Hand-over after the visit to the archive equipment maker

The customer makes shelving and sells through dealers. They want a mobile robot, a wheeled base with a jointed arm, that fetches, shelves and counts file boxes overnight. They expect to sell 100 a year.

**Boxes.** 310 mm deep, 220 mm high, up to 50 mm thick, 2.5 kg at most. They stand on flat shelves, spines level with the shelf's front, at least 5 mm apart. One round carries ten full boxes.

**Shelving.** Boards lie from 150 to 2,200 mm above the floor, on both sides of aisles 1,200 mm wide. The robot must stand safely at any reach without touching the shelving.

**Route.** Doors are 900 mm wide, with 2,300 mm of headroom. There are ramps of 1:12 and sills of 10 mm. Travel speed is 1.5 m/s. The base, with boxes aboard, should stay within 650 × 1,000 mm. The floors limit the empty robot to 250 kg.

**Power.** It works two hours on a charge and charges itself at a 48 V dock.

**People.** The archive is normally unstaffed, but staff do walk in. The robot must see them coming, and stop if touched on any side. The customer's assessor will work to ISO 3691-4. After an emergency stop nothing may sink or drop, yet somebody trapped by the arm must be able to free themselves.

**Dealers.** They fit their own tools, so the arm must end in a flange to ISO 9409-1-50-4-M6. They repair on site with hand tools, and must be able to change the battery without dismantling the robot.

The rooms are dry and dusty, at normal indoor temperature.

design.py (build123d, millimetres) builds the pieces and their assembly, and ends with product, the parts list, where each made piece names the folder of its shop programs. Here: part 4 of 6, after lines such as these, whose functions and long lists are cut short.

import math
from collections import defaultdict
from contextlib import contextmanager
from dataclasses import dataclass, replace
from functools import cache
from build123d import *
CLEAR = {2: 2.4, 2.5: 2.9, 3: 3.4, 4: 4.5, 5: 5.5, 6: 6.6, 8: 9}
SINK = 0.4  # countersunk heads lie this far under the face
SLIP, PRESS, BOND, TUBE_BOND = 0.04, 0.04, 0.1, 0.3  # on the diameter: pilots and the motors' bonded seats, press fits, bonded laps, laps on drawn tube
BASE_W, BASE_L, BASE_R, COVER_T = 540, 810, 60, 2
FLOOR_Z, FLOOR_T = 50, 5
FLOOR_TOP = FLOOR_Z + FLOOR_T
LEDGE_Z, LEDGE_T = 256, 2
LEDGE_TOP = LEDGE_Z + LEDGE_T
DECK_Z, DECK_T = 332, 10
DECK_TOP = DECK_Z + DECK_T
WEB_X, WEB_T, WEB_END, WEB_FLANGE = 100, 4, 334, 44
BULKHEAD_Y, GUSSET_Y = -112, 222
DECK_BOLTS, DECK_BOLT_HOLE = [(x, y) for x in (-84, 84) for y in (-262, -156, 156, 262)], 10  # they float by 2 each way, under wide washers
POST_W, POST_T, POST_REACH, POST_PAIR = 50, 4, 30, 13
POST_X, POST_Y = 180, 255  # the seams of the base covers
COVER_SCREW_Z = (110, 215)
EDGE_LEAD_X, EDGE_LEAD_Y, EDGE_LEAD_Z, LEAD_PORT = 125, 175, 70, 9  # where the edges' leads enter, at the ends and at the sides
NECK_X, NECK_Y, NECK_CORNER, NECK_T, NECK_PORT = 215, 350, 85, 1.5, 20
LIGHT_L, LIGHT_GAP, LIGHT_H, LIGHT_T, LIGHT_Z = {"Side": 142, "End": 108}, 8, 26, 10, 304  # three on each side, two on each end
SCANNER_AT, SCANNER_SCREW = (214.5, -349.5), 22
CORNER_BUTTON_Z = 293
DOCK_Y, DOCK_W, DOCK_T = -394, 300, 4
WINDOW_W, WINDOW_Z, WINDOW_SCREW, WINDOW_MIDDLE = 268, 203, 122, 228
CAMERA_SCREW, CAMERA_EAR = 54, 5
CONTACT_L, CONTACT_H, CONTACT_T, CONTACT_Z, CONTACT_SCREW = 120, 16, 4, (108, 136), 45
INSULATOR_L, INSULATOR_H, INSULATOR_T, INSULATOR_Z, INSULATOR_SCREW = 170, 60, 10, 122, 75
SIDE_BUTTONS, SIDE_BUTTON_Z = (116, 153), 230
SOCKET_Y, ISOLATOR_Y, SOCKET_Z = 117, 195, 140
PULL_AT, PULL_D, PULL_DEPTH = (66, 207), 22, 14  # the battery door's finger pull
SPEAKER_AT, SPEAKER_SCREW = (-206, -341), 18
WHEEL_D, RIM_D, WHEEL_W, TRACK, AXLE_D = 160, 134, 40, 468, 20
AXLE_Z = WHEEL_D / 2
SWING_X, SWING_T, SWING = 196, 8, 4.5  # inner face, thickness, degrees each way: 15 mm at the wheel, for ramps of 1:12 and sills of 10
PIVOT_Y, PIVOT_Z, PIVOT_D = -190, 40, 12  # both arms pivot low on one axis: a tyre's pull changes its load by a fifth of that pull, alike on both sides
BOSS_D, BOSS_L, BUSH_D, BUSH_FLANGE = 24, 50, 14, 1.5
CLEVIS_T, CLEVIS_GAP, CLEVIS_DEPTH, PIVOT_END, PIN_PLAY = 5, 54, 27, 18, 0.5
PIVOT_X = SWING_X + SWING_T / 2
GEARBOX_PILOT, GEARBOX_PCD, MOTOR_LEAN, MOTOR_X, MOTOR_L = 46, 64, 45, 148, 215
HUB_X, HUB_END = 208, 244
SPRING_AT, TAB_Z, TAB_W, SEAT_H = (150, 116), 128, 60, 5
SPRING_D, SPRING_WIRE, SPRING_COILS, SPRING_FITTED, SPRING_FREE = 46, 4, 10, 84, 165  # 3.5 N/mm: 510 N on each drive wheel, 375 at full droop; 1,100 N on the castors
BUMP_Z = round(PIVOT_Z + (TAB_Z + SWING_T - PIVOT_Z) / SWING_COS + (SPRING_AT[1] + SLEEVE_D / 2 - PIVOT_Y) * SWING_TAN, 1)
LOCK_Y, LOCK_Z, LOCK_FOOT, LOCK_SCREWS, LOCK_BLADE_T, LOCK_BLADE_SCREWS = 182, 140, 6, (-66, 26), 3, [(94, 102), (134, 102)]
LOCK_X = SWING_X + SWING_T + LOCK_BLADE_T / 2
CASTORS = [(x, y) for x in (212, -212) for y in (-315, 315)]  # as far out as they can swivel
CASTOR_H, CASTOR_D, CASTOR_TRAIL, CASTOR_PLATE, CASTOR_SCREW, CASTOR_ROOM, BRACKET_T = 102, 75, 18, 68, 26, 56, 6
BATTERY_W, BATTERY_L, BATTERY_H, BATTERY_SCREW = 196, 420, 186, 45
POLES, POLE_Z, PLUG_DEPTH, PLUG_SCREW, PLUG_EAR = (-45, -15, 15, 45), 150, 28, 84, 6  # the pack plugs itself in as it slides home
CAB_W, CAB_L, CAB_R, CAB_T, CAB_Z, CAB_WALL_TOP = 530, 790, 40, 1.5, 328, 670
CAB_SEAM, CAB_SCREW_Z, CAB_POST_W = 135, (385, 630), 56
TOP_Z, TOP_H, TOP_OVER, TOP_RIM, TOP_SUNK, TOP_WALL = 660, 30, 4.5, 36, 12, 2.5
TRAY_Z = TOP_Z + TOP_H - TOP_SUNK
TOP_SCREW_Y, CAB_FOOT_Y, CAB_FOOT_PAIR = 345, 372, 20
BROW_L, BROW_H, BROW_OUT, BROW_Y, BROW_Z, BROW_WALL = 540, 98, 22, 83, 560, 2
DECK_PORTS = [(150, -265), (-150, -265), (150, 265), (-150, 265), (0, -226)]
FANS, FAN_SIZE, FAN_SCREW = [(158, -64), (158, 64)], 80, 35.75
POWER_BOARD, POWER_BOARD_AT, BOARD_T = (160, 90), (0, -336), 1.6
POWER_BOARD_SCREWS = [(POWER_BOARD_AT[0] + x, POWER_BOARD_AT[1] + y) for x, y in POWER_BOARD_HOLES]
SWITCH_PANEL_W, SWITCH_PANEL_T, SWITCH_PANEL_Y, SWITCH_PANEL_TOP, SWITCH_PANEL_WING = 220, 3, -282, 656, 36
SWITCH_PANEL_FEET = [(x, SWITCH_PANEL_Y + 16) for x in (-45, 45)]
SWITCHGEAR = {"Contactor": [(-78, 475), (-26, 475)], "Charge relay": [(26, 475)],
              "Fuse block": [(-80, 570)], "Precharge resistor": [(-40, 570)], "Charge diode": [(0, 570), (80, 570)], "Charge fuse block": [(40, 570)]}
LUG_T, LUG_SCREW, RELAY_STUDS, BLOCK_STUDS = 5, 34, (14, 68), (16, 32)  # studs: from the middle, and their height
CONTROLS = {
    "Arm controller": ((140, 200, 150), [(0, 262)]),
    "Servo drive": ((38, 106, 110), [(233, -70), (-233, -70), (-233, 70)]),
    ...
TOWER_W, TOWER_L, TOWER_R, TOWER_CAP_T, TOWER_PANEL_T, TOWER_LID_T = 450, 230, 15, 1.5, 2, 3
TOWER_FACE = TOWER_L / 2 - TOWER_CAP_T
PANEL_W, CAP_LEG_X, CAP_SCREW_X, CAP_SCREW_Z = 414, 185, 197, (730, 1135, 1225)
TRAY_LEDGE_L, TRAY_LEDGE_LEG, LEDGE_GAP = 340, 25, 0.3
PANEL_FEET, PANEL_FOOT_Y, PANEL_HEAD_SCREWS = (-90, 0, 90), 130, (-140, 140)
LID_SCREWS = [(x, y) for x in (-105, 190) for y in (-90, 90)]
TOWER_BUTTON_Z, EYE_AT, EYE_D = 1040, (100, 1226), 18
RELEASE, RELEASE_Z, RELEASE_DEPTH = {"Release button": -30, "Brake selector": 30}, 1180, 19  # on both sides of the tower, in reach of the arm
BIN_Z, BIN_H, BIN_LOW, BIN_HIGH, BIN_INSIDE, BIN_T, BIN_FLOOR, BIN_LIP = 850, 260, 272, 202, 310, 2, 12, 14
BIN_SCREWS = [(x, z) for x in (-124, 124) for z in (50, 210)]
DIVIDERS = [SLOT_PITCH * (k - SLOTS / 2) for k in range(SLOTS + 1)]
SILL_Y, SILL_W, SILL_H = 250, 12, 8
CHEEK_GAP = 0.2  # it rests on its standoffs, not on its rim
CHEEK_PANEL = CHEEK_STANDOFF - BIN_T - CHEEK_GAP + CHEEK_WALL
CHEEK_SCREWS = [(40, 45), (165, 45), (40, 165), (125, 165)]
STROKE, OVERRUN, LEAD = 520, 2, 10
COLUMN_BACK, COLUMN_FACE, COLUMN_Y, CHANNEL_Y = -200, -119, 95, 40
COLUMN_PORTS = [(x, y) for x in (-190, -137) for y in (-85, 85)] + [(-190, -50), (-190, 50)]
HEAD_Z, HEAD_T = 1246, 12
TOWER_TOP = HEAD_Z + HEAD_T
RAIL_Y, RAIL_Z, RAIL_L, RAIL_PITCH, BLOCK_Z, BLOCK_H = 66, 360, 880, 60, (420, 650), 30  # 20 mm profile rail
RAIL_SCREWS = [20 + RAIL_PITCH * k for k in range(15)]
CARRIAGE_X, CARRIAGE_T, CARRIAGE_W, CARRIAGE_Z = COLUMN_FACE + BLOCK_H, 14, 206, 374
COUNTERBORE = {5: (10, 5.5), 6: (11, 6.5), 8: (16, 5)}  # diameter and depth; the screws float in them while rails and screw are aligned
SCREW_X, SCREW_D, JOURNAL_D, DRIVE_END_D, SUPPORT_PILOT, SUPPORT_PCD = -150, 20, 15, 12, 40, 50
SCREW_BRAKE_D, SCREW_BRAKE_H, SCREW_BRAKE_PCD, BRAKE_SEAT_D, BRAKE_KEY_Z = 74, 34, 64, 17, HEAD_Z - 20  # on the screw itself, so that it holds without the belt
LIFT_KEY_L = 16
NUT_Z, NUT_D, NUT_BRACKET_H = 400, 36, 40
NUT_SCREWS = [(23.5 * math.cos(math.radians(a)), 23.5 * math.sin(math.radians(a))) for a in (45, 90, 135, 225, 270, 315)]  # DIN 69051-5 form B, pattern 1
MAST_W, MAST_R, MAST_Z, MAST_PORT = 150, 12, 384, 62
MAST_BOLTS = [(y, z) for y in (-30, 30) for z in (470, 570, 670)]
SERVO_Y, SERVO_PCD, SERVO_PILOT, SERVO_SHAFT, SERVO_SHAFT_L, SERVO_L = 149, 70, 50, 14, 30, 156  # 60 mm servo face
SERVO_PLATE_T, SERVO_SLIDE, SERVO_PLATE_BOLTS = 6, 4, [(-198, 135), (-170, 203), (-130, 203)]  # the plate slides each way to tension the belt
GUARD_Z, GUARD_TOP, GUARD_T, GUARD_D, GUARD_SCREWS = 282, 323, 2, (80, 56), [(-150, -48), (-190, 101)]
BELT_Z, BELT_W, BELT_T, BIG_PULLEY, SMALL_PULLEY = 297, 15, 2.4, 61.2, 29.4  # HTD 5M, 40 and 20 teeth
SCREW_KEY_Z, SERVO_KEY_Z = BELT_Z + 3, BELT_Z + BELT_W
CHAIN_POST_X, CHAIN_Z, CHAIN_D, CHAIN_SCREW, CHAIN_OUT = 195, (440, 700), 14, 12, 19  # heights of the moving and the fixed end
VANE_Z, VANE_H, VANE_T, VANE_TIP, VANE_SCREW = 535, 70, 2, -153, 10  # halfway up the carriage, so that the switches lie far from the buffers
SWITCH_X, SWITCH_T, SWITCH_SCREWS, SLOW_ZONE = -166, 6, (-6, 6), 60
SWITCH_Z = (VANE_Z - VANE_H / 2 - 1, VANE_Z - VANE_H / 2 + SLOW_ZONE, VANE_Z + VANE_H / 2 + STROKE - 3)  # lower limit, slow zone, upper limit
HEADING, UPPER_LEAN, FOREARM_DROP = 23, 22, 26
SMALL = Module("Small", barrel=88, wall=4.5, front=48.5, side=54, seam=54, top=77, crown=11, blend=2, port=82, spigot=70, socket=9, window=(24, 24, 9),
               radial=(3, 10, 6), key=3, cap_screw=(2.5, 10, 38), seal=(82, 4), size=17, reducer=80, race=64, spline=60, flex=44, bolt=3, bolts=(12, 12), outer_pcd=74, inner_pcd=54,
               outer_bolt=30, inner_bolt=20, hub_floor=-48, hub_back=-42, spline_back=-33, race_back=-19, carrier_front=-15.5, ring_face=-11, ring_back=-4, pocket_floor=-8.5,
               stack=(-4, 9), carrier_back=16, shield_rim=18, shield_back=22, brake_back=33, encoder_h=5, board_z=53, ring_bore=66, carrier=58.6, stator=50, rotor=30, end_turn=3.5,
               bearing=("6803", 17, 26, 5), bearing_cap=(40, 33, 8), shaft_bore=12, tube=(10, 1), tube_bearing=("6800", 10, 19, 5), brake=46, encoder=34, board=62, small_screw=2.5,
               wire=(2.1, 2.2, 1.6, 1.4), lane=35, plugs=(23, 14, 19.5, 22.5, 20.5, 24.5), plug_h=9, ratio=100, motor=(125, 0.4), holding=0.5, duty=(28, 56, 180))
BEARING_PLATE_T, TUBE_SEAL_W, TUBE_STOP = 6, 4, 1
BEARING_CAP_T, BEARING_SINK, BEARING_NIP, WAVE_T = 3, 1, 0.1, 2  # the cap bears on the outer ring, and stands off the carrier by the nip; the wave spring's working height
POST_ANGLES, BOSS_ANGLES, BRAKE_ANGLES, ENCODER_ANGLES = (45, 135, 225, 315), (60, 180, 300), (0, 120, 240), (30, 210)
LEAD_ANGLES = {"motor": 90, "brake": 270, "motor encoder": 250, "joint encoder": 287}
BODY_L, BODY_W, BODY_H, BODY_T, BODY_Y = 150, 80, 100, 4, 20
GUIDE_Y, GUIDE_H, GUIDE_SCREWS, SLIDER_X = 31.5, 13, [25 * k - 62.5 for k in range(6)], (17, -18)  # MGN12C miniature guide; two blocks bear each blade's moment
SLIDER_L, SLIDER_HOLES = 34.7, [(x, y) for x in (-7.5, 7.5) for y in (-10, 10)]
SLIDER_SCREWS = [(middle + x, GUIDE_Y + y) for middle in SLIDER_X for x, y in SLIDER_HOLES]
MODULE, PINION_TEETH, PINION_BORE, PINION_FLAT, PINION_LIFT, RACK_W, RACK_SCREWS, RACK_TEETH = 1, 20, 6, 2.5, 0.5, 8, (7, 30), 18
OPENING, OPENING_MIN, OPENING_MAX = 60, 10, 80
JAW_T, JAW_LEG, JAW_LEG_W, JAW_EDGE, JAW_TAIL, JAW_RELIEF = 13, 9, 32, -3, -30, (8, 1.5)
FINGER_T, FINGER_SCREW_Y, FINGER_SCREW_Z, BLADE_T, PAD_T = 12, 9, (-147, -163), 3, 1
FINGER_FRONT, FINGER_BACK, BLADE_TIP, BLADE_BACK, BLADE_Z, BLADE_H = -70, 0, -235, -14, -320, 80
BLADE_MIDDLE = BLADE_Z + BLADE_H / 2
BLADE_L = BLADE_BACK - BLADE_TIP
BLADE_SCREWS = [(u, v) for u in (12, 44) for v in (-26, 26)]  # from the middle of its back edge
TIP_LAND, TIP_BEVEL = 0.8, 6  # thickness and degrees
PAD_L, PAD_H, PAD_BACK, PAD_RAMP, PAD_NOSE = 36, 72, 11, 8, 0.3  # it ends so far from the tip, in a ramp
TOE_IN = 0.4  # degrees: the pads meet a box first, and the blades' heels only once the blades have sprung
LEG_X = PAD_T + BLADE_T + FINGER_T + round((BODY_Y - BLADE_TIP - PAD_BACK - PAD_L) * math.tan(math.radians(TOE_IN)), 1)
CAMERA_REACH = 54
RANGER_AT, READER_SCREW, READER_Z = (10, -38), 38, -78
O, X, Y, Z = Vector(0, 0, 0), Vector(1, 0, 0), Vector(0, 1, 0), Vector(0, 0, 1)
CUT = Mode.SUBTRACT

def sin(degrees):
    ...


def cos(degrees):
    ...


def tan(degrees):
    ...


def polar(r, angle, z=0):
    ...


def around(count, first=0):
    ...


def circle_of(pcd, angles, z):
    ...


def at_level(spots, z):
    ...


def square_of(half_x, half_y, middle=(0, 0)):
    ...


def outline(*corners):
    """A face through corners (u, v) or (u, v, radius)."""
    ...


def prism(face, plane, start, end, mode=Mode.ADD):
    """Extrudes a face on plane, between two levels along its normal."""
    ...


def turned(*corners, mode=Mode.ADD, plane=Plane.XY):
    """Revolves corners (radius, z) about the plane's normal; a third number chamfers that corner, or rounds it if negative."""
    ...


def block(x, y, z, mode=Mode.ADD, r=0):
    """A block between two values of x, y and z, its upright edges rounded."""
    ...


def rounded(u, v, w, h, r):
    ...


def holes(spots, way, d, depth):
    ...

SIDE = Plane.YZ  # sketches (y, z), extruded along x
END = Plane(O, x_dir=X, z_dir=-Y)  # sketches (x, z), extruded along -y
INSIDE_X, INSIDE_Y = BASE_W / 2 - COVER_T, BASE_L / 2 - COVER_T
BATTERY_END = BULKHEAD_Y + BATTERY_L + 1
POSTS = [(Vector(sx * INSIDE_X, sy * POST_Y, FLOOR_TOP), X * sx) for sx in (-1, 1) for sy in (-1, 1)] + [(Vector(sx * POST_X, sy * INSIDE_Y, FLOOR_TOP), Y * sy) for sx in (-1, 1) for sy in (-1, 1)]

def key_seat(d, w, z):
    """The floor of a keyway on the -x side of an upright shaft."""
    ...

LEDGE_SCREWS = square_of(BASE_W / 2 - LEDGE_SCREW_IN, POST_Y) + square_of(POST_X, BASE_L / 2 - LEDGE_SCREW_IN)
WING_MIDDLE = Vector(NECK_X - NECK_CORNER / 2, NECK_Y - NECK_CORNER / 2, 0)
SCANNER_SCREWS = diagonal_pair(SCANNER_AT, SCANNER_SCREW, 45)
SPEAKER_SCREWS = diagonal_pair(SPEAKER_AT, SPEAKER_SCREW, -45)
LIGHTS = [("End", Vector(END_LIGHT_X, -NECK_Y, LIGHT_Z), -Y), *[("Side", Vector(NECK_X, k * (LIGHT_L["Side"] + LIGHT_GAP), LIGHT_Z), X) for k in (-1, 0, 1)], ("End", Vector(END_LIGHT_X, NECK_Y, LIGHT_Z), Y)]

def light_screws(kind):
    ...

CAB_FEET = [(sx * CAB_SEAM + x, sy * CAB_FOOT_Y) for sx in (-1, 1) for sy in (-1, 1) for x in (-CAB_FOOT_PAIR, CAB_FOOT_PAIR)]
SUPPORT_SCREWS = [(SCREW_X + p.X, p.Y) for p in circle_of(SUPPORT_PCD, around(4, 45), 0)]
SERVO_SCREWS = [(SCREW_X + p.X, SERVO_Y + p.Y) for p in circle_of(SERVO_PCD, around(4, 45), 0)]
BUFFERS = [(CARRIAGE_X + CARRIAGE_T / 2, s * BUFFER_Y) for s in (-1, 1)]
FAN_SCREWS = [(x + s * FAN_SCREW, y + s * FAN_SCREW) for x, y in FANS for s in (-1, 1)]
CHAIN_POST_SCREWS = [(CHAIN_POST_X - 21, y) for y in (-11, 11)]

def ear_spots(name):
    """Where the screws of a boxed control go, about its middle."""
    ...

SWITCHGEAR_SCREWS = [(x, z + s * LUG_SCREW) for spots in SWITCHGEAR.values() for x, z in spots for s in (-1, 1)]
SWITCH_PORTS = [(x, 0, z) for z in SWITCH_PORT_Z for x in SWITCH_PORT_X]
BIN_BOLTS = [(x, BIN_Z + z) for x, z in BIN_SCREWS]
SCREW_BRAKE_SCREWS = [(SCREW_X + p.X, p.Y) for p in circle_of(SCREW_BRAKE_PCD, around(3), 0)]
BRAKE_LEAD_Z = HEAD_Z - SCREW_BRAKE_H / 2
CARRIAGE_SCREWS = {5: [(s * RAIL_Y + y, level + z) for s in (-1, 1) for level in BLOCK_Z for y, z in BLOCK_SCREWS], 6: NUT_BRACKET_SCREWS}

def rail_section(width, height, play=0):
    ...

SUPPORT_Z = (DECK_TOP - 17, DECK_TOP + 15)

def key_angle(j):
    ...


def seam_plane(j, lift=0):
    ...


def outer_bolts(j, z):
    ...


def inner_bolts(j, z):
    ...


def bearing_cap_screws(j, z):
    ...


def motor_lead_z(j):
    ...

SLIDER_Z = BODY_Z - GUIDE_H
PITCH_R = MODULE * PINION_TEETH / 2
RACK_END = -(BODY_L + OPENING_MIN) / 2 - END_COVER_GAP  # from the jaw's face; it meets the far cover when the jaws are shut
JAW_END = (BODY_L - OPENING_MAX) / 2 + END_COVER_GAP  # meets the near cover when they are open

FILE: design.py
@cache
def make_gripper_shaft():
    end = PINION_LIFT - GUIDE_H - BODY_T
    with BuildPart() as shaft:
        turned((0, end), ((PINION_BORE - SLIP) / 2, end, 0.4), ((PINION_BORE - SLIP) / 2, 4.05), (5.97, 4.05), (5.97, 13.95), (0, 13.95))
        block((-3, 3), (PINION_FLAT - SLIP / 2, 4), (end, end + RACK_W), CUT)
    return shaft.part


BACKLASH = 0.1


def pinion_bore():
    """A D that takes the flat on the motor's shaft."""
    with BuildSketch() as bore:
        Circle(PINION_BORE / 2)
        split(bisect_by=Plane.YZ.offset(PINION_FLAT), keep=Keep.BOTTOM)
    return bore.face()


@cache
def make_pinion():
    """A tooth lies on +x."""
    base, tip, root = PITCH_R * cos(20), PITCH_R + MODULE, PITCH_R - 1.25 * MODULE

    def half_tooth(r):
        angle = math.acos(min(base / r, 1))
        return math.degrees((math.pi * MODULE / 2 - BACKLASH) / (2 * PITCH_R) + tan(20) - math.radians(20) - math.tan(angle) + angle)

    edges = []
    for a in around(PINION_TEETH):
        for s in (-1, 1):
            edges.append(Edge.make_line(polar(root, a + s * half_tooth(base)), polar(base, a + s * half_tooth(base))))
            edges.append(Edge.make_spline([polar(r, a + s * half_tooth(r)) for r in (base + (tip - base) * k for k in (0, 0.12, 0.4, 0.7, 1))]))
        edges.append(Edge.make_three_point_arc(polar(tip, a - half_tooth(tip)), polar(tip, a), polar(tip, a + half_tooth(tip))))
        edges.append(Edge.make_three_point_arc(polar(root, a + half_tooth(base)), polar(root, a + 180 / PINION_TEETH), polar(root, a + 360 / PINION_TEETH - half_tooth(base))))
    with BuildPart() as pinion:
        prism(Face(Wire(edges)), Plane.XY, 0, RACK_W)
        prism(pinion_bore(), Plane.XY, 0, RACK_W, CUT)
    return pinion.part


RACK_GAPS = [-OPENING / 2 + math.pi * MODULE * (k - 7) for k in range(RACK_TEETH)]


@cache
def make_rack():
    """x = 0 is the jaw's face, y = 0 the pinion's axis."""
    tip, half = PITCH_R - MODULE, math.pi * MODULE / 4 + BACKLASH / 2
    gaps = [c for x in RACK_GAPS for c in ((x - half - tan(20), tip), (x - half + 1.25 * tan(20), tip + 2.25), (x + half - 1.25 * tan(20), tip + 2.25), (x + half + tan(20), tip))]
    with BuildPart() as rack:
        prism(outline((RACK_END, tip), *gaps, (JAW_END - 2.6, tip), (JAW_END - 2.6, tip + RACK_W), (RACK_END, tip + RACK_W)), Plane.XY, 0, RACK_W)
        holes([(x, tip + RACK_W / 2, 0) for x in RACK_SCREWS], Z, 3, RACK_W)
    return rack.part


@cache
def make_guide_rail():
    with BuildPart() as rail:
        prism(rail_section(12, 8), Plane(O, x_dir=-Z, z_dir=X), -BODY_L / 2, BODY_L / 2)
        holes([(x, 0, 0) for x in GUIDE_SCREWS], -Z, 3.5, 8)
        holes([(x, 0, -3.5) for x in GUIDE_SCREWS], -Z, 6, 4.5)
    return rail.part


@cache
def make_slider():
    with BuildPart() as slider:
        block((-SLIDER_L / 2, SLIDER_L / 2), (-13.5, 13.5), (-GUIDE_H, -3))
        prism(rail_section(12, 8, 0.03), Plane(O, x_dir=-Z, z_dir=X), -23, 23, CUT)
        holes(at_level(SLIDER_HOLES, -GUIDE_H), Z, 3, 3.5)
    return slider.part


def jaw_outline():
    y, near, back, inner, outer = JAW_RELIEF[0], -JAW_LEG_W / 2 - 0.5, LEG_X + JAW_LEG + 0.5, GUIDE_Y - 13.5, GUIDE_Y + 13.5
    return outline((JAW_EDGE, near), (back, near), (back, y, 7), (JAW_END, y, 2), (JAW_END, outer, 2), (JAW_TAIL, outer, 2), (JAW_TAIL, inner, 2), (JAW_EDGE, inner, 7))


FINGER_SCREWS = [(s * FINGER_SCREW_Y, z) for s in (-1, 1) for z in FINGER_SCREW_Z]


def jaw(toe):
    """x = 0 is the jaw's face, y = 0 the pinion's axis, z = 0 lies on the slider; the leg carries the finger, and is turned by toe."""
    leg = Plane(X * LEG_X, polar(1, toe), Z)
    with BuildPart() as part:
        prism(jaw_outline(), Plane.XY, -JAW_T, 0)
        prism(rounded(JAW_LEG / 2, 0, JAW_LEG, JAW_LEG_W, 0), leg, FINGER_SCREW_Z[1] - SLIDER_Z - 7, -JAW_T)
        block((JAW_EDGE, JAW_END), (-20, JAW_RELIEF[0]), (-JAW_RELIEF[1], 0), CUT)  # clears the other rack
        holes(at_level(SLIDER_SCREWS + [(x, PITCH_R - MODULE + RACK_W / 2) for x in RACK_SCREWS], 0), -Z, CLEAR[3], JAW_T)
        holes([leg.from_local_coords((0, y, z - SLIDER_Z)) for y, z in FINGER_SCREWS], leg.x_dir, CLEAR[4], JAW_LEG)
    return part.part


@cache
def make_jaw():
    return jaw(-TOE_IN)


@cache
def make_left_jaw():
    return jaw(TOE_IN)

@cache
def make_finger():
    top = FINGER_SCREW_Z[0] + 8
    with BuildPart() as finger:
        prism(outline((BODY_Y + 18, top, 3), (FINGER_FRONT, top, 8), (FINGER_FRONT, BLADE_Z + 2, 4), (FINGER_BACK - 12, BLADE_Z + 2, 8), (FINGER_BACK, top - 74, 20), (BODY_Y + 18, top - 31, 5)), SIDE, 0, FINGER_T)
        prism(rounded(FINGER_FRONT + 24, -185, 14, 70, 7), SIDE, 0, FINGER_T, CUT)
        holes([(0, BODY_Y + y, z) for y, z in FINGER_SCREWS] + [(0, BLADE_BACK - u, BLADE_MIDDLE + v) for u, v in BLADE_SCREWS], X, 4, FINGER_T)
    return finger.part


def blade_blank():
    h = BLADE_H / 2
    with BuildPart() as blank:
        prism(outline((0, -h, 3), (BLADE_L, -h, 8), (BLADE_L, h, 8), (0, h, 3)), Plane.XY, 0, BLADE_T)
        holes(at_level(BLADE_SCREWS, 0), Z, CLEAR[4], BLADE_T)
    return blank.part


@cache
def make_plain_blade():
    """x runs from its back edge to its tip, which is bevelled on both faces. With its pad it is 4 thick, for the 5 mm gap between files."""
    bevel = (BLADE_T - TIP_LAND) / 2
    heel = BLADE_L - bevel / tan(TIP_BEVEL)
    with BuildPart() as blade:
        add(blade_blank())
        prism(outline((0, 0), (heel, 0), (BLADE_L, bevel), (BLADE_L, BLADE_T - bevel), (heel, BLADE_T), (0, BLADE_T)), END, -BLADE_H, BLADE_H, Mode.INTERSECT)
    return blade.part


@cache
def make_pad():
    """x = 0 is its nose. It is short and lies at the blade's tip, so that the grip falls next to the middle of a box however the blade springs."""
    with BuildPart() as pad:
        prism(rounded(-PAD_L / 2, 0, PAD_L, PAD_H, 6), Plane.XY, 0, PAD_T)
        prism(outline((-PAD_RAMP, PAD_T), (0, PAD_NOSE), (0, PAD_T)), END, -PAD_H / 2, PAD_H / 2, CUT)
    return pad.part


@cache
def make_camera():
    """It hangs under z = 0 and looks along -y, with a lens and a ring light."""
    with BuildPart() as camera:
        block((-15, 15), (-22, 22), (-44, 0), r=2)
        turned((0, 20), (15, 20), (15, 42), (27, 42, 1), (27, CAMERA_REACH, 1), (16, CAMERA_REACH), (14, 50), (0, 50), plane=Plane((0, 0, -29), z_dir=-Y))
        holes([(0, s * 12, 0) for s in (-1, 1)], -Z, 3, 6)
    return camera.part


@cache
def make_ranger():
    with BuildPart() as ranger:
        block((-22, 22), (-14, 14), (-24, 0), r=3)
        holes([(s * 9, -14, -13) for s in (-1, 1)], Y, 12, 1)
        holes([(s * 14, -6, 0) for s in (-1, 1)], -Z, 3, 6)
    return ranger.part


@cache
def make_tag_reader():
    """y = 0 lies on the body."""
    with BuildPart() as reader:
        prism(rounded(0, 0, 96, 64, 8), END, 0, 16)
        holes([(s * READER_SCREW, 0, 0) for s in (-1, 1)], -Y, CLEAR[4], 16)
    return reader.part


# ---------------------------------------------------------------- where each copy goes, in the order of assembly

places, bodies, joins, joints, couples, drives, stops, springs, cables, wheels = defaultdict(list), {"base": []}, [], [], [], [], [], [], [], []
open_groups = [[]]
WORLD, HALF_TURN = Plane.XY, Plane(O, -X, Z)
HALVES = (WORLD, HALF_TURN)


def xyz(v):
    return [round(c, 4) for c in Vector(v)]


def point(frame, p):
    return frame.from_local_coords(Vector(p))


def way_of(frame, v):
    return point(frame, v) - frame.origin


def spot(frame, origin=O, z=Z, x=None):
    """A frame given in another one."""
    return Plane(point(frame, origin), x_dir=None if x is None else way_of(frame, x), z_dir=way_of(frame, z))


def shifted(frame, origin):
    return spot(frame, origin, Z, X)


def copy_of(name, body, frame):
    places[name].append(frame.location)
    bodies.setdefault(body, []).append(f"{name}-{len(places[name])}")
    return bodies[body][-1]


def step(copies, way=None, travel=None, **words):
    open_groups[-1].append({"put": list(copies), **({"from": xyz(way), "travel": travel} if way else {}), **words})


def put(name, body, frame, way=None, travel=None, to=(), how=None, **words):
    """One copy in one step, joined to others if need be."""
    new = copy_of(name, body, frame)
    step([new], way, travel, **words)
    joins.extend([new, other, how] for other in to)
    return new


def put_all(name, body, frames, way, travel, to=(), how=None):
    new = [copy_of(name, body, frame) for frame in frames]
    step(new, way, travel)
    joins.extend([one, other, how] for one in new for other in to)
    return new


def screws(kind, m, length, body, frame, spots, out):
    """Screws whose heads bear at spots and come from the side out. All but those of the covers are set with medium threadlocker."""
    sunk = SINK if kind == "Sunk" else 0
    return put_all(f"{kind} screw M{m}x{length}", body, [spot(frame, Vector(p) - out * sunk, out) for p in spots], way_of(frame, out), length + 3)


@contextmanager
def group(name, way=None, travel=None, **words):
    open_groups.append([])
    yield
    steps = open_groups.pop()
    open_groups[-1].append({"group": name, "steps": steps})
    step(["@" + name], way, travel, **words)


def joint(name, kind, on, moves, at, axis, **words):
    joints.append({"name": name, "type": kind, "on": on, "moves": moves, "at": xyz(at), "axis": xyz(axis), **words})


def clinch(sheet, frame, m, spots, out):
    """Nuts that are pressed into a sheet piece at spots, from the side out."""
    put_all(f"Clinch nut M{m}", "base", [spot(frame, p, out) for p in spots], way_of(frame, out), 10, [sheet], "press")


def panel_part(name, panel_t, frame, nut="Panel nut M22"):
    put(name, "base", frame, frame.z_dir, 50)
    put(nut, "base", shifted(frame, Z * (-panel_t - 4)), -frame.z_dir, 45)


def chassis():
    """One frame, keyed together and MIG welded; the threads for covers, ledge and dock are made afterwards. Then the pack's socket."""
    floor = put("Floor", "base", shifted(WORLD, Z * FLOOR_Z))
    for s in (1, -1):
        put("Spring post", "base", shifted(WORLD, (s * SPRING_AT[0], SPRING_AT[1], FLOOR_TOP)), Z, 20, [floor], "weld")
        put("Clevis", "base", spot(WORLD, (s * PIVOT_X, PIVOT_Y - CLEVIS_DEPTH, PIVOT_Z), Y, -X), Z, 50, [floor], "weld")
    put_all("Castor bracket", "base", [shifted(WORLD, p) for p in at_level(CASTORS, FLOOR_TOP)], Z, 20, [floor], "weld")
    webs = []
    with group("tunnel", Z, 100):
        bulkhead = put("Bulkhead", "base", shifted(WORLD, (0, BULKHEAD_Y, FLOOR_TOP)), None, None, [floor], "weld")
        for k, half in enumerate(HALVES, 1):
            with group(f"web {k}", half.x_dir, 60):
                webs.append(put("Web", "base", shifted(half, Z * FLOOR_TOP), None, None, [floor, bulkhead], "weld"))
                clinch(webs[-1], half, 6, at_level([p for p in DECK_BOLTS if p[0] > 0], DECK_Z - WEB_T), -Z)
                put_all("Gusset", "base", [shifted(half, (WEB_X + WEB_T, s * GUSSET_Y, FLOOR_TOP)) for s in (-1, 1)], half.x_dir, 20, [floor, webs[-1]], "weld")
    put("Dock plate", "base", shifted(WORLD, Y * DOCK_Y), Z, 250, [floor], "weld")
    put_all("Cover post", "base", [Plane(p, way, Z) for p, way in POSTS], Z, 250, [floor], "weld")
    at = shifted(WORLD, (0, BULKHEAD_Y - WEB_T, FLOOR_TOP + POLE_Z))
    put("Battery socket", "base", at, path=[[0, -35, 0], [380, 0, 0]])  # in through a window of the web
    for s in (-1, 1):  # in past the web's flange
        put("Cap screw M4x10", "base", spot(at, (s * PLUG_SCREW, -PLUG_EAR, 0), -Y), path=[[0, -45, 0], [-s * 50, 0, 0], [0, 0, 160]])


def running_gear():
    for k, (x, y) in enumerate(CASTORS, 1):
        at = shifted(WORLD, (x, y, 0))
        axle = shifted(at, (0, CASTOR_TRAIL, CASTOR_D / 2))
        wheel = copy_of("Castor wheel", f"castor wheel {k}", axle)
        step([copy_of("Castor plate", "base", at), copy_of("Castor fork", f"castor fork {k}", at), wheel], -Z, 110)
        screws("Cap", 6, 10, "base", at, at_level(square_of(CASTOR_SCREW, CASTOR_SCREW), CASTOR_H - 4), -Z)
        joint(f"castor {k} swivel", "hinge", "base", f"castor fork {k}", at.origin + Z * (CASTOR_H - 6), Z)
        joint(f"castor {k} roll", "hinge", f"castor fork {k}", f"castor wheel {k}", axle.origin, X)
        wheels.append([f"castor {k} roll", wheel])
    for k, (side, half, name) in enumerate(zip(("right", "left"), HALVES, ("Swing arm", "Left swing arm")), 1):
        swing, turning, out = f"{side} swing arm", f"{side} drive wheel", way_of(half, X)
        pivot, axle = Plane(out * PIVOT_X + (0, PIVOT_Y, PIVOT_Z), Y, out), shifted(half, (SWING_X, 0, AXLE_Z))
        post = out * SPRING_AT[0] + Y * SPRING_AT[1]
        lock = Plane(out * LOCK_X + (0, LOCK_Y, FLOOR_TOP), out, Z)
        with group(f"{side} drive", Z, 300):
            arm = put(name, swing, WORLD)
            put("Spring seat", swing, shifted(WORLD, post + Z * (TAB_Z + SWING_T)), Z, 20, [arm], "weld")
            boss = put("Pivot boss", swing, shifted(pivot, Z * (-BOSS_L / 2)), out, 60, [arm], "weld")
            for s in (1, -1):
                put("Pivot bush", swing, spot(pivot, Z * (s * BOSS_L / 2), Z * s), out * s, 20, [boss], "press")
            leaning = axle if half is WORLD else spot(axle, O, Y, X)  # the left motor is turned a quarter on its flange, so that both lean toward the pivots
            motor, shaft = copy_of("Wheel motor", swing, leaning), copy_of("Wheel shaft", turning, axle)
            step([motor, shaft], -out, 150)
        put("Suspension lock", "base", lock, Z, 220)
        screws("Cap", 6, 12, "base", lock, [(x, 0, LOCK_FOOT) for x in LOCK_SCREWS], Z)
        screws("Cap", 6, 20, swing, axle, [(SWING_T, p.X, p.Y) for p in circle_of(GEARBOX_PCD, around(4, 45), 0)], X)
        grip = CLEVIS_GAP / 2 + CLEVIS_T
        put("Pivot pin", "base", shifted(pivot, Z * grip), out, 90)
        put("E-clip", "base", spot(pivot, Z * (-grip - PIN_PLAY - 1.15), Z, X), -Y, 25)
        put("Lock blade", swing, shifted(WORLD, out * LOCK_X), Z, 100)
        screws("Cap", 6, 10, swing, WORLD, [out * (LOCK_X + LOCK_BLADE_T / 2) + (0, y, z) for y, z in LOCK_BLADE_SCREWS], out)
        put("Key", turning, shifted(half, (HUB_X + 17, 0, AXLE_Z + 6.5)), Z, 20, [shaft], "press")  # tight in its P9 keyway; drawn to size
        wheel = [copy_of(name, turning, shifted(half, (TRACK / 2, 0, AXLE_Z))) for name in ("Drive wheel", "Drive wheel hub")]
        step(wheel, out, 70)
        wheels.append([f"{side} wheel", wheel[0]])
        put("Axle washer", turning, spot(half, (HUB_END, 0, AXLE_Z), X), out, 30)
        screws("Cap", 8, 16, turning, half, [(HUB_END + 2, 0, AXLE_Z)], X)
        low, high = (post + Z * (TAB_Z + SWING_T + h) for h in (0, SPRING_FITTED))
        springs.append({"copy": put("Wheel spring", swing, Plane(low), Z, 100), "from": [swing, xyz(low)], "to": ["base", xyz(high)]})
        sleeve = put("Spring cap", "base", shifted(WORLD, post + Z * BUMP_Z), Z, 110)
        screws("Cap", 8, 80, "base", WORLD, [high + Z * 5], Z)
        joint(f"{side} suspension", "hinge", "base", swing, pivot.origin, X, range=[-SWING, SWING], holds_by="load")  # the floor holds the wheel up against its spring, and it drops only into a dip
        joint(f"{side} wheel", "hinge", swing, turning, point(half, (TRACK / 2, 0, AXLE_Z)), X)
        stops.extend([{"joint": f"{side} suspension", "at": -SWING, "between": [arm, f"Spring post-{k}"]}, {"joint": f"{side} suspension", "at": SWING, "between": [arm, sleeve]}])
        drives.append({"joint": f"{side} wheel", "by": [motor, shaft], "rated": 17, "peak": 50, "speed": 1080, "brake": True})  # 1.27 N m x 15 x 0.9; 1.5 m/s


def base_fittings():
    put("Lead bush", "base", spot(WORLD, (EDGE_LEAD_X, DOCK_Y + DOCK_T, EDGE_LEAD_Z), Y), Y, 20, ["Dock plate-1"], "glue")
    dock = shifted(WORLD, Y * DOCK_Y)
    put("Depth camera", "base", shifted(dock, (0, DOCK_T, WINDOW_MIDDLE)), Z, 120)
    screws("Cap", 3, 8, "base", dock, [(s * CAMERA_SCREW, DOCK_T + CAMERA_EAR, WINDOW_MIDDLE) for s in (-1, 1)], Y)
    put("Window", "base", dock, -Y, 40)
    screws("Button", 3, 14, "base", dock, [(s * WINDOW_SCREW, -INSULATOR_T, WINDOW_MIDDLE) for s in (-1, 1)], -Y)
    put("Insulator", "base", dock, -Y, 40)
    screws("Sunk", 4, 16, "base", dock, [(s * INSULATOR_SCREW, -INSULATOR_T, INSULATOR_Z) for s in (-1, 1)], -Y)
    put_all("Charging contact", "base", [shifted(dock, (0, -INSULATOR_T, z)) for z in CONTACT_Z], -Y, 30)
    screws("Sunk", 4, 12, "base", dock, [(s * CONTACT_SCREW, -INSULATOR_T - CONTACT_T, z) for s in (-1, 1) for z in CONTACT_Z], -Y)
    with group("ledge", Z, 120):
        ledge = put("Ledge", "base", shifted(WORLD, Z * LEDGE_Z))
        for k, half in enumerate(HALVES, 1):  # stitch welded from the inside
            with group(f"neck {k}", Z, 90):
                neck = put("Neck", "base", half)
                for kind, middle, way in LIGHTS:
                    clinch(neck, half, 3, [middle - way * NECK_T + Z.cross(way) * u for u in light_screws(kind)], -way)
            joins.append([neck, ledge, "weld"])
        for half in HALVES:
            for kind, middle, way in LIGHTS:
                at, (lens, strip) = spot(half, middle, way, Z.cross(way)), {"Side": ("Light bar", "LED strip"), "End": ("End light bar", "End LED strip")}[kind]
                with group(f"{lens.lower()} {len(places[lens]) + 1}", at.z_dir, 80):
                    bar = put(lens, "base", at)
                    put(strip, "base", at, -at.z_dir, 10, [bar], "glue")
                screws("Button", 3, 14, "base", at, [(u, 0, LIGHT_T) for u in light_screws(kind)], Z)
            panel_part("Stop button", NECK_T, spot(half, WING_MIDDLE + Z * CORNER_BUTTON_Z, polar(1, 45)))
            put("Neck grommet", "base", spot(half, (WING_MIDDLE.X, -WING_MIDDLE.Y, CORNER_BUTTON_Z), polar(1, 135)), way_of(half, polar(1, -45)), 20)
            put("Laser scanner", "base", spot(half, (*SCANNER_AT, LEDGE_TOP), Z, polar(1, 45)), Z, 90)
            screws("Button", 4, 8, "base", half, at_level(SCANNER_SCREWS, LEDGE_Z), -Z)
        put("Speaker", "base", spot(WORLD, (*SPEAKER_AT, LEDGE_Z), Z, polar(1, -45)), -Z, 30)
        screws("Button", 4, 8, "base", WORLD, at_level(SPEAKER_SCREWS, LEDGE_TOP), Z)
    screws("Button", 4, 6, "base", WORLD, at_level(LEDGE_SCREWS, LEDGE_TOP), Z)


def base_covers():
    """These go on last and from the sides, each with its own length of safety edge, so that pack, wheels and belt are changed with the robot whole."""
    x, y = BASE_W / 2, BASE_L / 2
    put("Battery", "base", shifted(WORLD, (0, BULKHEAD_Y + 1, FLOOR_TOP)), Y, 560)
    screws("Cap", 5, 10, "base", WORLD, [(s * BATTERY_SCREW, BATTERY_END + 12, FLOOR_TOP + LUG_T) for s in (-1, 1)], Z)
    controls = {"Right": [*[("Push button", v, SIDE_BUTTON_Z) for v in SIDE_BUTTONS], ("Charging socket", SOCKET_Y, SOCKET_Z), ("Main switch", ISOLATOR_Y, SOCKET_Z)]}
    for side, out in (("Rear", -Y), ("Right", X), ("Left", -X)):
        with group(f"{side.lower()} cover", out, 180):
            cover = put(f"{side} cover", "base", WORLD)
            put(f"{side} safety edge", "base", WORLD, out, 180, [cover], "glue")
            for name, v, z in controls.get(side, ()):
                panel_part(name, COVER_T, spot(WORLD, out * x + (0, v, z), out, Y))
    with group("battery door", Y, 30):
        door = put("Battery door", "base", shifted(WORLD, Y * INSIDE_Y))
        put("Kick plate", "base", shifted(WORLD, Y * INSIDE_Y), -Y, 20, [door], "glue")
        put("Door safety edge", "base", WORLD, Y, 20, [door], "glue")
        put("Door pull", "base", spot(WORLD, (PULL_AT[0], y, PULL_AT[1]), Y), Y, 20, [door], "glue")
    for s in (-1, 1):
        screws("Button", 4, 6, "base", WORLD, [(s * x, v, z) for v in (-POST_Y - POST_PAIR, -POST_Y + POST_PAIR, POST_Y - POST_PAIR) for z in COVER_SCREW_Z], X * s)
        columns = [POST_X + POST_PAIR, POST_X - POST_PAIR][:1 + (s > 0)]
        screws("Button", 4, 6, "base", WORLD, [(k * u, s * y, z) for k in (-1, 1) for u in columns for z in COVER_SCREW_Z], Y * s)


def key_on(shaft, body, frame, d, w, z):
    """Tight in its P9 keyway; drawn to size."""
    seat = key_seat(d, w, z)
    put(f"Key {w}x{LIFT_KEY_L}", body, spot(frame, seat.origin, seat.z_dir, seat.x_dir), seat.z_dir, 8, [shaft], "press")


def lift():
    deck = shifted(WORLD, Z * DECK_TOP)
    axis, servo_axis = shifted(WORLD, X * SCREW_X), shifted(WORLD, (SCREW_X, SERVO_Y, 0))
    with group("lift", Z, 120):
        put("Deck", "base", shifted(WORLD, Z * DECK_Z))
        step([copy_of("Screw support", "base", shifted(axis, Z * DECK_TOP)), copy_of("Screw support rings", "lift screw", shifted(axis, Z * DECK_TOP))], Z, 40)
        screws("Cap", 5, 25, "base", deck, at_level(SUPPORT_SCREWS, 14), Z)
        low = put_all("Buffer", "base", [shifted(deck, p) for p in at_level(BUFFERS, 0)], Z, 20)
        with group("column", Z, 40):
            column = put("Column", "base", deck)
            put("Lead bush", "base", spot(WORLD, (COLUMN_BACK, 0, BRAKE_LEAD_Z), -X), -X, 20, [column], "glue")
            for s in (-1, 1):
                rail = shifted(WORLD, (COLUMN_FACE, s * RAIL_Y, RAIL_Z))
                put("Lift rail", "base", rail, X, 30)
                screws("Cap", 5, 20, "base", rail, [(9, 0, z) for z in RAIL_SCREWS], X)
                for z in BLOCK_Z:
                    put("Lift block", "lift", shifted(rail, Z * (z - RAIL_Z)), Z, RAIL_Z + RAIL_L + 60 - z)
            put_all("Lift switch", "base", [shifted(WORLD, (SWITCH_X, -COLUMN_Y, z)) for z in SWITCH_Z], -Y, 20)
            screws("Cap", 3, 10, "base", WORLD, [(SWITCH_X + x, -COLUMN_Y - SWITCH_T, z) for z in SWITCH_Z for x in SWITCH_SCREWS], -Y)
        screws("Cap", 8, 30, "base", WORLD, at_level(COLUMN_PORTS, DECK_Z), -Z)
        with group("ball screw", Z, 1000):
            screw, nut = copy_of("Ball screw", "lift screw", axis), copy_of("Ball nut", "lift", shifted(axis, Z * NUT_Z))
            step([screw, nut])
            put("Nut bracket", "lift", shifted(axis, Z * NUT_Z), Z, 900)
            screws("Cap", 6, 20, "lift", axis, at_level(NUT_SCREWS, NUT_Z - 10), -Z)
            key_on(screw, "lift screw", axis, BRAKE_SEAT_D, 5, BRAKE_KEY_Z)
        put("Lock nut", "lift screw", shifted(axis, Z * SUPPORT_Z[0]), -Z, 50)
        carriage = put("Carriage", "lift", shifted(WORLD, X * CARRIAGE_X), X, 40)
        face = CARRIAGE_X + CARRIAGE_T
        for m, length in ((5, 14), (6, 20)):  # drawn tight after the carriage has been run to and fro
            screws("Cap", m, length, "lift", WORLD, [(face - COUNTERBORE[m][1], y, z) for y, z in CARRIAGE_SCREWS[m]], X)
        edge = shifted(WORLD, (CARRIAGE_X, -CARRIAGE_W / 2, VANE_Z))
        put("Switch vane", "lift", edge, -Y, 20)
        screws("Button", 4, 10, "lift", edge, [(CARRIAGE_T / 2, -VANE_T, s * VANE_SCREW) for s in (-1, 1)], -Y)
        put("Mast", "lift", shifted(WORLD, Z * MAST_Z), X, 60)
        step([copy_of("Cap screw M8x20", "lift", spot(WORLD, (face + 6, y, z), X)) for y, z in MAST_BOLTS], X, MAST_W + 30)
        put("Chain end", "lift", shifted(WORLD, (MAST_W / 2, 0, CHAIN_Z[0])), X, 40)
        screws("Button", 4, 8, "lift", WORLD, [(MAST_W / 2 + 4, s * CHAIN_SCREW, CHAIN_Z[0] - 10) for s in (-1, 1)], X)
        with group("head plate", Z, 60):
            put("Head plate", "base", shifted(WORLD, Z * HEAD_Z))
            high = put_all("Buffer", "base", [spot(WORLD, p, -Z) for p in at_level(BUFFERS, HEAD_Z)], -Z, 20)
            under = shifted(axis, Z * HEAD_Z)
            step([copy_of("Screw brake", "base", under), copy_of("Screw brake disc", "lift screw", under)], -Z, 20)
            screws("Cap", 4, 45, "base", WORLD, at_level(SCREW_BRAKE_SCREWS, HEAD_Z - SCREW_BRAKE_H), -Z)
        screws("Button", 8, 25, "base", WORLD, at_level(COLUMN_PORTS, TOWER_TOP - COUNTERBORE[8][1]), Z)
        seat = shifted(axis, Z * (HEAD_Z + 1))
        inner = copy_of("Floating bearing inner", "lift screw", seat)
        step([inner, copy_of("Floating bearing outer", "base", seat)], Z, 30)
        joins.append([inner, screw, "press"])
        at = shifted(servo_axis, Z * DECK_Z)
        put("Servo plate", "base", shifted(WORLD, Z * (DECK_Z - SERVO_PLATE_T)), -Z, 20)
        put_all("Slot washer", "base", [shifted(deck, p) for p in at_level(SERVO_PLATE_BOLTS, 0)], Z, 10)
        screws("Cap", 6, 20, "base", deck, at_level(SERVO_PLATE_BOLTS, 1.6), Z)
        servo, shaft = copy_of("Lift servo", "base", at), copy_of("Lift servo shaft", "lift motor", at)
        step([servo, shaft], Z, 80)
        screws("Cap", 5, 12, "base", WORLD, at_level(SERVO_SCREWS, DECK_Z + 7), Z)
        key_on(screw, "lift screw", axis, DRIVE_END_D, 4, SCREW_KEY_Z)
        key_on(shaft, "lift motor", servo_axis, SERVO_SHAFT, 5, SERVO_KEY_Z)
        pulleys = []
        for name, body, frame, flat in (("Screw pulley", "lift screw", shifted(axis, Z * BELT_Z), 5), ("Servo pulley", "lift motor", spot(servo_axis, Z * (BELT_Z + BELT_W), -Z, X), 6)):
            pulleys.append(put(name, body, frame, -Z, 40))
            put("Set screw", body, spot(frame, (flat + 8, 0, -6), X), X, 15)
        belt = put("Lift belt", "base", shifted(axis, Z * BELT_Z), in_place="wound")  # an endless belt, slipped on with the servo slid in
        put("Belt guard", "base", axis, -Z, 60)
        screws("Cap", 4, 25, "base", WORLD, at_level(GUARD_SCREWS, GUARD_TOP - 8), -Z)
    put_all("Slot washer", "base", [shifted(deck, p) for p in at_level(DECK_BOLTS, 0)], Z, 10)
    screws("Cap", 6, 25, "base", deck, at_level(DECK_BOLTS, 1.6), Z)
    joint("lift", "slide", "base", "lift", (CARRIAGE_X, 0, sum(BLOCK_Z) / 2), Z, range=[-OVERRUN, STROKE])
    joint("lift screw", "hinge", "base", "lift screw", (SCREW_X, 0, DECK_TOP), Z)
    joint("lift motor", "hinge", "base", "lift motor", (SCREW_X, SERVO_Y, DECK_TOP), Z)
    stops.extend([{"joint": "lift", "at": -OVERRUN, "between": [carriage, low[0]]}, {"joint": "lift", "at": STROKE, "between": [carriage, high[0]]}])
    couples.extend([{"follows": "lift screw", "drive": "lift", "ratio": -360 / LEAD, "between": [screw, nut], "unit": True},
                    {"follows": "lift motor", "drive": "lift screw", "between": pulleys[::-1], "belt": belt}])
    drives.append({"joint": "lift", "by": [servo, shaft], "rated": 1400, "peak": 4200, "speed": 100, "brake": True})  # 1.27 N m x 2 x 0.88 on a lead of 10; the screw's own brake holds 2,500 N against 520 of weight

def cabinet_and_tower():
    deck = shifted(WORLD, Z * DECK_TOP)
    for p in at_level(DECK_PORTS, DECK_Z):
        put("Grommet", "base", shifted(WORLD, p), Z, 20)
    with group("chain post", Z, 30):
        put("Chain post", "base", shifted(deck, X * CHAIN_POST_X))
        at = shifted(HALF_TURN, (POST_T - CHAIN_POST_X, 0, CHAIN_Z[1]))
        put("Chain end", "base", at, -X, 40)
        screws("Button", 4, 8, "base", at, [(4, s * CHAIN_SCREW, -10) for s in (-1, 1)], X)
    screws("Cap", 5, 12, "base", deck, at_level(CHAIN_POST_SCREWS, POST_T), Z)
    put_all("Fan", "base", [shifted(deck, p) for p in at_level(FANS, 0)], Z, 40)
    screws("Cap", 4, 35, "base", deck, at_level(FAN_SCREWS, 25), Z)
    for name, half in zip(("Tower front", "Tower rear"), HALVES):
        out = way_of(half, Y)
        with group(name.lower(), path=[xyz(out * 3), [0, 0, 950]]):
            panel = put(name, "base", half)
            put("Tray ledge", "base", shifted(half, (0, TOWER_FACE, TRAY_Z - TOP_WALL - LEDGE_GAP)), out, 10, [panel], "weld")
            clinch(panel, half, 5, [(x, TOWER_FACE - TOWER_PANEL_T, z) for x, z in BIN_BOLTS], -Y)
            clinch(panel, half, 4, [(s * CAP_SCREW_X, TOWER_FACE - TOWER_PANEL_T, z) for s in (-1, 1) for z in CAP_SCREW_Z], -Y)
        screws("Cap", 5, 10, "base", half, [(x, PANEL_FOOT_Y, DECK_TOP + TOWER_PANEL_T) for x in PANEL_FEET], Z)
        screws("Button", 4, 10, "base", half, [(x, TOWER_FACE, HEAD_Z + HEAD_T / 2 - 1) for x in PANEL_HEAD_SCREWS], Y)
    for name, (_, spots) in CONTROLS.items():
        put_all(name, "base", [shifted(deck, p) for p in at_level(spots, 0)], Z, 150)
        screws("Cap", 4, 10, "base", deck, [(x + u, y + v, 2) for x, y in spots for u, v in ear_spots(name)], Z)
    put_all("Board spacer", "base", [shifted(deck, p) for p in at_level(POWER_BOARD_SCREWS, 0)], Z, 20)
    put("Power board", "base", shifted(deck, (*POWER_BOARD_AT, 10)), Z, 150)
    screws("Cap", 3, 6, "base", deck, at_level(POWER_BOARD_SCREWS, 10 + BOARD_T), Z)
    with group("switch panel", Z, 30):
        at = shifted(WORLD, Y * SWITCH_PANEL_Y)
        put("Switch panel", "base", at)
        put_all("Panel grommet", "base", [spot(at, p, Y) for p in SWITCH_PORTS], -Y, 20)
        for name, spots in SWITCHGEAR.items():
            put_all(name, "base", [spot(at, (x, 0, z), -Y, Z) for x, z in spots], -Y, 80)
        screws("Cap", 5, 10, "base", at, [(x, -LUG_T, z) for x, z in SWITCHGEAR_SCREWS], -Y)
    screws("Cap", 5, 12, "base", deck, at_level(SWITCH_PANEL_FEET, SWITCH_PANEL_T), Z)
    face = CAB_L / 2 - CAB_T
    put_all("Cabinet post", "base", [shifted(half, (s * CAB_SEAM, face, DECK_TOP)) for half in HALVES for s in (-1, 1)], Z, 350)
    screws("Cap", 5, 12, "base", deck, at_level(CAB_FEET, POST_T), Z)
    for s, half, hand in zip((1, -1), HALVES, ("Right", "Left")):
        with group(f"{hand.lower()} cabinet side", X * s, 200):
            side = put("Cabinet side", "base", half)
            put("Brow", "base", Plane((s * (CAB_W / 2 + BOND), BROW_Y, BROW_Z + BROW_H / 2), Y * s, X * s), X * s, 30, [side], "glue")
            put(f"{hand} brow corner", "base", shifted(WORLD, (s * (CAB_W / 2 - CAB_R), CAB_L / 2 - CAB_R, BROW_Z + BROW_H / 2)), Vector(s, 1).normalized(), 30, [side], "glue")
    for half in HALVES:
        put("Cabinet door", "base", shifted(half, Y * face), way_of(half, Y), 30)
        screws("Button", 4, 6, "base", half, [(s * (CAB_SEAM + k * POST_PAIR), CAB_L / 2, z) for s in (-1, 1) for k in (-1, 1) for z in CAB_SCREW_Z], Y)
    put("Cabinet top", "base", shifted(WORLD, Z * TOP_Z), Z, 700)
    screws("Button", 4, 8, "base", WORLD, at_level(square_of(CAB_SEAM, TOP_SCREW_Y), TRAY_Z), Z)
    panel_part("Proximity sensor", TOWER_PANEL_T, spot(WORLD, (EYE_AT[0], TOWER_FACE, EYE_AT[1]), Y), "Panel nut M18")
    for name, half in zip(("Tower right", "Tower left"), HALVES):
        out = way_of(half, X)
        with group(name.lower(), path=[[0, 0, 25], xyz(out * 90)]):
            cover = put(name, "base", half)
            put("Vent mat", "base", shifted(half, X * (TOWER_W / 2 - TOWER_CAP_T)), -out, 60, [cover], "glue")
            if half is WORLD:
                panel_part("Stop button", TOWER_CAP_T, spot(WORLD, (TOWER_W / 2, 0, TOWER_BUTTON_Z), X))
            for switch, y in RELEASE.items():
                panel_part(switch, TOWER_CAP_T, spot(half, (TOWER_W / 2, -y, RELEASE_Z), X, Y))
    for half in HALVES:
        screws("Button", 4, 6, "base", half, [(s * CAP_SCREW_X, TOWER_L / 2, z) for s in (-1, 1) for z in CAP_SCREW_Z], Y)
    put("Tower lid", "base", shifted(WORLD, Z * TOWER_TOP), Z, 30)
    screws("Button", 4, 10, "base", WORLD, at_level(LID_SCREWS, TOWER_TOP + TOWER_LID_T), Z)
    for k, half in enumerate(HALVES, 1):
        at, wall = shifted(half, (0, TOWER_FACE, BIN_Z)), BIN_INSIDE / 2 + BIN_T + CHEEK_GAP
        with group(f"bin {k}", at.y_dir, 60):
            tray = put("Bin tray", "base", at)
            for s in (1, -1):
                put_all("Cheek standoff", "base", [spot(at, (s * BIN_INSIDE / 2, y, z), X * s) for y, z in CHEEK_SCREWS], at.x_dir * -s, 30, [tray], "press")
            hood = put("Bin hood", "base", at, Z, 270, [tray], "weld")
            put_all("Divider", "base", [shifted(at, X * x) for x in DIVIDERS], at.y_dir, 280, [hood, tray], "glue")
            put("Sill", "base", shifted(at, (0, SILL_Y, BIN_FLOOR)), at.y_dir, 30, [tray], "glue")
            for name, s in (("Right cheek", 1), ("Left cheek", -1)):
                put(name, "base", spot(at, X * (s * wall), X * s, Y * s), at.x_dir * s, 40)
                screws("Button", 4, 8, "base", at, [(s * (wall + CHEEK_PANEL), y, z) for y, z in CHEEK_SCREWS], X * s)
        screws("Button", 5, 8, "base", at, [(x, BIN_T, z) for x, z in BIN_SCREWS], Y)


def fasten(j, socket, body):
    """The radial screws of one socket, and the band that is stretched over them."""
    m, length, count = j.radial
    for angle in around(count):
        screws("Sunk", m, length, body, socket, [polar(j.land / 2, angle, -j.socket / 2)], polar(1, angle))
    put(f"{j.name} band", body, shifted(socket, Z * -j.socket), in_place="opened")  # an endless band, stretched on


def clocking_pin(j, socket, body, owner):
    length = 8 if j is SMALL else 12
    out = polar(1, key_angle(j))
    put(f"Dowel {j.key}x{length}", body, spot(socket, out * (j.land / 2 - 1.5 - length) - Z * (j.socket / 2), out), way_of(socket, out), length + 3, [owner], "press")


def module(j, name, frame, socket, case, output):
    """Builds one joint. frame: of its housing; socket: the one that takes its hub; case, output: their bodies."""
    n, kin, spin, back = j.name, j.kin.name, f"{name} rotor", frame.z_dir
    hub_frame = shifted(socket, Z * j.front)
    m, (_, _, _, width) = j.small_screw, j.bearing

    def bearing(kind, z, body, journal):
        at = shifted(frame, Z * z)
        pair = [copy_of(f"{kin} {kind} inner", body, at), copy_of(f"{kin} {kind} outer", case, at)]
        joins.append([pair[0], journal, "press"])
        return pair

    shell = put(f"{n} housing", case, frame)
    with group(f"{name} cartridge", -back, 160):
        cup = put(f"{n} motor carrier", case, frame)
        out = polar(1, LEAD_ANGLES["motor"])
        put(f"{kin} lead sleeve", case, spot(frame, out * (j.stator / 2) + Z * motor_lead_z(j), out), way_of(frame, out), 10, [cup], "glue")
        winding = put(f"{n} stator", case, frame, back, 55, [cup], "glue")  # one-part epoxy, cured at 120 C, so that the warm carrier still holds it
        with group(f"{name} rotor", back, 110):
            shaft = put(f"{n} rotor shaft", spin, frame)
            magnets = put(f"{n} rotor", spin, frame, back, 80, [shaft], "glue")
            step(bearing("bearing", j.rear_bearing, spin, shaft), back, 45)
        put(f"{kin} wave spring", case, shifted(frame, Z * (j.rear_bearing + width)), back, 35)
        put(f"{kin} end shield", case, shifted(frame, Z * (j.carrier_back - j.kin.carrier_back)), back, 45)
        put_all(f"{kin} spacer", case, [spot(frame, polar(j.post_pcd / 2, a, j.shield_rim), Z, polar(1, a)) for a in POST_ANGLES], back, 12)
        step(bearing("bearing", j.front_bearing, spin, shaft), -back, 55)
        put(f"{kin} bearing cap", case, shifted(frame, Z * j.nose), -back, 55)
        screws("Cap", m, j.bearing_cap[2], case, frame, bearing_cap_screws(j, j.nose - BEARING_NIP - BEARING_CAP_T), -Z)
        put(f"{n} distance sleeve", spin, frame, -back, 55, [shaft], "glue")
        brake = "Slewing brake" if name == "J1" else f"{n} brake"
        disc = copy_of(f"{brake} disc", spin, frame)
        step([copy_of(brake, case, frame), disc], back, 50)
        screws("Cap", m, 12 if j is SMALL else 20, case, frame, circle_of(j.brake_pcd, BRAKE_ANGLES, j.brake_back - 4), Z)
        at = shifted(frame, Z * j.brake_back)
        scale_ring = copy_of(f"{kin} motor encoder ring", spin, at)
        step([copy_of(f"{kin} motor encoder", case, at), scale_ring], back, 30)
        joins.extend([[disc, shaft, "press"], [scale_ring, shaft, "glue"]])
    flex, wave, spline = copy_of(f"{n} flexspline", case, frame), copy_of(f"{n} wave generator", spin, frame), copy_of(f"{n} circular spline", output, hub_frame)
    step([flex, wave, spline, copy_of(f"{n} outer race", case, frame), copy_of(f"{n} inner race", output, hub_frame)], -back, 60)
    joins.append([wave, shaft, "press"])
    screws("Cap", j.bolt, j.outer_bolt, case, frame, outer_bolts(j, j.spline_back + 1), -Z)
    put(f"{n} seal", case, shifted(frame, Z * j.face), -back, 15, [shell], "press")  # the seals' rubber is 0.3 oversize; drawn to size
    put(f"{kin} tube seal", spin, spot(frame, Z * (j.hub_back + 1.5 + TUBE_SEAL_W), -Z), -back, 15, [wave], "press")
    with group(f"{name} hub", -back, 180):
        flange = put(f"{n} hub", output, hub_frame)
        tube = put(f"{n} wire tube", output, hub_frame, back, 20, [flange], "press")
        put(f"{kin} lead bush", output, spot(hub_frame, Z * j.hub_floor, -Z), -back, 20, [flange], "glue")
        clocking_pin(j, socket, output, flange)
    screws("Cap", j.bolt, j.inner_bolt, output, hub_frame, inner_bolts(j, j.hub_floor), -Z)
    put(f"{kin} bearing plate", case, shifted(frame, Z * j.bearing_plate), back, 45)
    step(bearing("tube bearing", j.bearing_plate + BEARING_PLATE_T - j.tube_bearing[3], output, tube), back, 45)
    at = shifted(frame, Z * (j.bearing_plate + BEARING_PLATE_T))
    scale_ring = copy_of(f"{kin} joint encoder ring", output, at)
    step([copy_of(f"{kin} joint encoder", case, at), scale_ring], back, 45)
    joins.append([scale_ring, tube, "glue"])
    screws("Cap", 2, 20 if j is SMALL else 25, case, at, circle_of(j.encoder_pcd, ENCODER_ANGLES, j.encoder_h - j.encoder_sink), Z)
    put(f"{kin} drive board", case, shifted(frame, Z * j.board_z), back, 40)
    screws("Cap", m, 6, case, frame, circle_of(j.post_pcd, POST_ANGLES, j.board_z + BOARD_T), Z)
    seam = seam_plane(j)
    put(f"{n} gasket", case, spot(frame, seam.origin, seam.z_dir, seam.x_dir), back, 30, [shell], "glue")
    return winding, magnets, wave, flex, spline


def port_of(j, frame):
    return spot(frame, X * j.side, X, Y)


FACING, ACROSS = polar(1, HEADING), polar(1, HEADING - 90)
ALONG_UPPER, ALONG_FORE = Z * cos(UPPER_LEAN) - FACING * sin(UPPER_LEAN), FACING * cos(FOREARM_DROP) - Z * sin(FOREARM_DROP)
